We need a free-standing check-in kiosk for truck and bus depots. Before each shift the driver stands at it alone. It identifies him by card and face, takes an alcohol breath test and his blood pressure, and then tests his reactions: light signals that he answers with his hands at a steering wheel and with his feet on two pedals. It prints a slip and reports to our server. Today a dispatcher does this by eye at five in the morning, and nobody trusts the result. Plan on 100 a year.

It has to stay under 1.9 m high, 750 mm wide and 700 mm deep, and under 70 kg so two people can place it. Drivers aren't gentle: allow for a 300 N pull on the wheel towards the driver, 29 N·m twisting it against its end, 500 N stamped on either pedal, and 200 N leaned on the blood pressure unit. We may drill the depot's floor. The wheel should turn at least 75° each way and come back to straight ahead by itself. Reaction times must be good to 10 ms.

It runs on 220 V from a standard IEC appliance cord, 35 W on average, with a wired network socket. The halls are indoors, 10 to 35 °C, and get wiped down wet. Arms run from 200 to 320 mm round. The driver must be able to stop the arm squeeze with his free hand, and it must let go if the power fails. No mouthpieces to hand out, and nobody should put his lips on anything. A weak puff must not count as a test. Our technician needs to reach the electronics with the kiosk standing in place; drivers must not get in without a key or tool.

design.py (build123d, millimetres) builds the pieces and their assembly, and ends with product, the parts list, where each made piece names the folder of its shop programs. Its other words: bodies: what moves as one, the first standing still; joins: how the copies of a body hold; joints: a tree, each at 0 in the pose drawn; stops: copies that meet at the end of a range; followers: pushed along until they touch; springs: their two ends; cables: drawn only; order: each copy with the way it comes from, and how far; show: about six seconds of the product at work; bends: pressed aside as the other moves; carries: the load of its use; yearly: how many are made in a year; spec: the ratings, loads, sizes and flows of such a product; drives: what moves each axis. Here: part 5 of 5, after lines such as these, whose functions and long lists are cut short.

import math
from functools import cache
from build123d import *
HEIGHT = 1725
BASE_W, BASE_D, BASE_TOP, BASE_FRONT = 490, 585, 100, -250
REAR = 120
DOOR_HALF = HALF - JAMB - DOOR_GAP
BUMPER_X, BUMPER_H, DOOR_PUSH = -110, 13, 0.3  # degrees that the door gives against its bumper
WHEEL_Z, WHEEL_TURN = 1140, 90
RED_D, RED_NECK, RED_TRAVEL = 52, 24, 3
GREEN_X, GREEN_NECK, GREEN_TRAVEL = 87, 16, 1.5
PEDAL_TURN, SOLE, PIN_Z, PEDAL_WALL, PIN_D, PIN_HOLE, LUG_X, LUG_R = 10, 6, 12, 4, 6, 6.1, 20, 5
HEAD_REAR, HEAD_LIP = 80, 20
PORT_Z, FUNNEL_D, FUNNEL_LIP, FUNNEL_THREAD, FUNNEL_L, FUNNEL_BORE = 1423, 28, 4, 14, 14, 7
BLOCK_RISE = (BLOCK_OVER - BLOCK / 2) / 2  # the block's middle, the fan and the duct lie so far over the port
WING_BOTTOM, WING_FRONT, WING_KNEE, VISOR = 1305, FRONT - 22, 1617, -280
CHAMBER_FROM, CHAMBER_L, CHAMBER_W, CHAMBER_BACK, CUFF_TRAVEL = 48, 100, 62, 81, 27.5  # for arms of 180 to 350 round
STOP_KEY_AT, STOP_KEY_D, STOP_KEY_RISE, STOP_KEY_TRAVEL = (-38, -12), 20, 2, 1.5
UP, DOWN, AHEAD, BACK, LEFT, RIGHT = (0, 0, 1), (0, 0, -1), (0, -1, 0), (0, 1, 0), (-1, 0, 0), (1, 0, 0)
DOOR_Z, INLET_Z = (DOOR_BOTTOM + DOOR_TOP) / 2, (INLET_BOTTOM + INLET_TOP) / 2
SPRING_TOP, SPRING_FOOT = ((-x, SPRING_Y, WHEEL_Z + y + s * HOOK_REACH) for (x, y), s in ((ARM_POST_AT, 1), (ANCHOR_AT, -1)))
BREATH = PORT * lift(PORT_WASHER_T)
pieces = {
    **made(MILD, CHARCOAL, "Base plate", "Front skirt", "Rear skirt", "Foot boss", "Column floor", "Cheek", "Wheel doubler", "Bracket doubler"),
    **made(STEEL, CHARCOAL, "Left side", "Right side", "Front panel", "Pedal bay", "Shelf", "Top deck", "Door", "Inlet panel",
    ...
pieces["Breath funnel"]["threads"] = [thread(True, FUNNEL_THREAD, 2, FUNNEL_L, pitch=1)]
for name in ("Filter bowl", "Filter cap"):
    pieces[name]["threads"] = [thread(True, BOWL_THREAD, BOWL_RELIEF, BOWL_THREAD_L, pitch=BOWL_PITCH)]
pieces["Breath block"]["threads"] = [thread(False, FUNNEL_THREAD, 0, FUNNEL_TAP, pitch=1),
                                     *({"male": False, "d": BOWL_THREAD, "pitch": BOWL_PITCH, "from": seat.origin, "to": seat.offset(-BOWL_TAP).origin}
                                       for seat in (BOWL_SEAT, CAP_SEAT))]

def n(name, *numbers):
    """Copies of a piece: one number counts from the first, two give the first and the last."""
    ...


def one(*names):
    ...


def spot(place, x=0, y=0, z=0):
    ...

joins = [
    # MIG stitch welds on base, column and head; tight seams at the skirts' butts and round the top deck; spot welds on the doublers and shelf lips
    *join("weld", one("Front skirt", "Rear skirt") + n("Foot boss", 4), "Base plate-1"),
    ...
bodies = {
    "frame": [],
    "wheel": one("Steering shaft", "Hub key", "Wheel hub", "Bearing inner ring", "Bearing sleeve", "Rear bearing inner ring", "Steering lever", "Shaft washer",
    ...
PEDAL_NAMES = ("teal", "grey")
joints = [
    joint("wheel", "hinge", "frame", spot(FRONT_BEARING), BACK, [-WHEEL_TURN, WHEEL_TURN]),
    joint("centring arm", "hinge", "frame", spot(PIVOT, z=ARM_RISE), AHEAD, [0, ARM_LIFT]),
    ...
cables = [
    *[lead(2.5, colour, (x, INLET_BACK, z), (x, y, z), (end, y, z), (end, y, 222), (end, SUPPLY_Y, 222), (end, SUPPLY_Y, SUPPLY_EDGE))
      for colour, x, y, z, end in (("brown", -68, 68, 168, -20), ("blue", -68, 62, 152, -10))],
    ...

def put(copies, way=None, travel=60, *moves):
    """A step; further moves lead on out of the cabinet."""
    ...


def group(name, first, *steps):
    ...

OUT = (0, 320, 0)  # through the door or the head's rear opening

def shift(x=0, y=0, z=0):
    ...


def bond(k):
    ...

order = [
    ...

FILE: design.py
    group("head", "Head shell-1",
          put(n("Screen stud", 4) + n("Small stud", 4) + n("Block stud", 2) + n("Camera boss", 4) + n("Reader boss", 4) + n("Thermometer boss", 2), BACK, 260),
          put(n("Small stud", 5, 6), UP, 40, OUT), put("@left head wall", LEFT), put("@right head wall", RIGHT), put("Lamp grommet-1", AHEAD),
          put("Hood liner-1", LEFT), put("Hood liner-2", RIGHT), put("@Right wing", RIGHT), put("@Left wing", LEFT), put(n("Wing screw", 3), LEFT, 50, OUT),
          put(n("Wing screw", 4, 6), RIGHT, 50, OUT),
          put("@roof", UP, 80), put(n("Roof screw", 4), DOWN, 40, OUT),
          put("Screen gasket-1", BACK, 260), put("Touchscreen-1", BACK, 260), put(n("Screen bar", 2), BACK, 260), put(n("Screen nut", 4), BACK, 260),
          put("Camera-1", BACK, 260), put(n("Camera screw", 4), BACK, 260), put(n("Speaker", 2), BACK, 260), put(n("Small nut", 4), BACK, 260),
          put(one("Antenna ferrite", "Reader antenna"), AHEAD, 240), put(one("Printer gasket", "Reader window"), AHEAD, 240),
          put("Printer-1", AHEAD, 240), put("Printer stirrup-1", BACK, 260), put(n("Printer screw", 2), BACK, 260),
          put(one("Card reader", "Thermometer", "Status lamp", "Microphone"), BACK, 260), put(n("Reader screw", 4) + n("Thermometer screw", 2), BACK, 260),
          put("Port washer-1", BACK, 260), put("@breath", BACK, 260), put("Breath funnel-1", AHEAD, 200), put(n("Block nut", 2), BACK, 260),
          put("Filter bowl-1", DOWN, 26, OUT),
          put(one("USB hub", "Head junction"), LEFT, 40, OUT), put(n("Unit screw", 6), LEFT, 40, OUT), put("Amplifier-1", RIGHT, 40, OUT),
          put(n("Unit screw", 7, 8), RIGHT, 40, OUT),
          *[put(part, RIGHT, 40, OUT) for part in bond(3)], put("Cover switch-1", UP, 30, OUT), put(n("Small nut", 5, 6), UP, 50, OUT)),
    put("@head", UP), put(n("Head nut", 4), UP, 60, OUT), put("Neck grommet-1", UP, 40, OUT),
    put("Head cover-1", BACK), put(n("Cover screw", 6), BACK),
    put("Monitor bracket-1", LEFT), put(n("Bracket screw", 4), LEFT, 240),
    put(one("Monitor base", "Monitor housing", "Monitor display", "Monitor stop key", "Cuff sleeve", "Cuff bladder", "Cuff pump", "Cuff valve", "Cuff board")
        + n("Cuff chamber", 3), UP, 20, shift(x=-250)),
    put(n("Monitor screw", 4), DOWN),
    group("door", "Door-1", put(n("Door nut", 4), AHEAD), put("Cover stud-1", BACK), *[put(part, AHEAD) for part in bond(1)], 
          put(one("Lock body", "Lock barrel"), BACK), *[put(part, AHEAD) for part in one("Lock nut", "Lock cam", "Cam washer", "Cam screw")],
          *[put([f"Door leaf-{k}", f"Jamb leaf-{k}"], BACK) for k in (1, 2)], put(n("Door screw", 4), BACK)),
    {**put("@door", RIGHT, 30, OUT), "turn": {"at": [-DOOR_HALF, REAR, DOOR_Z], "axis": list(UP), "angle": 15}}, put(n("Jamb screw", 4), BACK),
]

CUFF_SHUT, CUFF_OPEN = ({f"cuff {k}": value for k in (1, 2, 3)} for value in (CUFF_TRAVEL * 0.75, 0))
CUFF_NEWTONS = round(0.04 * CHAMBER_W * CHAMBER_L)  # 300 mmHg on one chamber

product = {
    "name": "Driver readiness screening kiosk",
    "yearly": 100,
    "pieces": pieces,
    "bodies": bodies,
    "joins": joins,
    "joints": joints,
    "stops": [
        {"joint": "wheel", "at": WHEEL_TURN, "between": ["Steering lever-1", "Buffer-2"]},
        {"joint": "wheel", "at": -WHEEL_TURN, "between": ["Steering lever-1", "Buffer-1"]},
        *[{"joint": f"{name} pedal", "at": angle, "between": one(f"{name.title()} treadle", f"{name.title()} base")} for name in PEDAL_NAMES
          for angle in (0, PEDAL_TURN)],
        {"joint": "door", "at": -DOOR_PUSH, "between": ["Door-1", "Shelf-2"]},
        {"joint": "door", "at": 180, "between": ["Door leaf-1", "Jamb leaf-1"]},
    ],
    "bends": [one("Door bumper", "Door")],
    "followers": [{"joint": "centring arm", "between": one("Roller outer ring", "Steering lever"), "toward": -1}],
    "springs": [{"copy": "Centring spring-1", "from": ["frame", SPRING_FOOT], "to": ["centring arm", SPRING_TOP]}],
    "drives": [
        *[{"joint": f"cuff {k}", "by": ["Cuff sleeve-1", f"Cuff chamber-{k}"], "rated": CUFF_NEWTONS, "peak": CUFF_NEWTONS, "speed": 2, "brake": False}
          for k in (1, 2, 3)],
        {"joint": "fan", "by": one("Fan frame", "Fan rotor"), "rated": 0.003, "peak": 0.006, "speed": 12000, "brake": False},
        {"joint": "purge fan", "by": one("Purge fan frame", "Purge fan rotor"), "rated": 0.0005, "peak": 0.001, "speed": 30000, "brake": False},
    ],
    "cables": cables,
    "order": order,
    "show": [
        {"move": {"purge fan": 720, "fan": 360, **CUFF_SHUT}, "seconds": 1.2},
        {"move": {"wheel": -70, "left button": GREEN_TRAVEL, "teal pedal": PEDAL_TURN, "fan": 720}, "seconds": 1},
        {"move": {"wheel": 70, "left button": 0, "right button": GREEN_TRAVEL, "teal pedal": 0, "grey pedal": PEDAL_TURN, "fan": 1080}, "seconds": 1.4},
        {"move": {"wheel": 0, "right button": 0, "grey pedal": 0, "red button": RED_TRAVEL, "fan": 1440}, "seconds": 0.8},
        {"move": {"red button": 0, "stop key": STOP_KEY_TRAVEL, "purge fan": 1440, "lock": 90, **CUFF_OPEN}, "seconds": 0.6},
        {"move": {"stop key": 0, "door": 110}, "seconds": 0.8},
        {"move": {"door": 0}, "seconds": 0.6},
        {"move": {"lock": 0}, "seconds": 0.2},
    ],
    "carries": [{"on": one("Monitor housing"), "newtons": 200}],
    "spec": {
        "size": [None, BASE_D + BASE_FRONT - VISOR, HEIGHT],
        "grams": 55000,
        "volts": 220,
        "watts": 35,
        "hot": {"Block heater-1": 45},
        "loads": [{"on": "Wheel rim-1", "newtons": 300, "way": list(AHEAD)}, {"joint": "wheel", "newton_metres": 29},
                  *[{"joint": f"{name} pedal", "newtons": 500} for name in PEDAL_NAMES]],
        "flows": [{"of": "air", "bar": 0.01, "in": spot(BREATH, z=2), "out": (0, HEAD_REAR - 5, PORT_Z + BLOCK_RISE), "bore": 3}],
    },
}
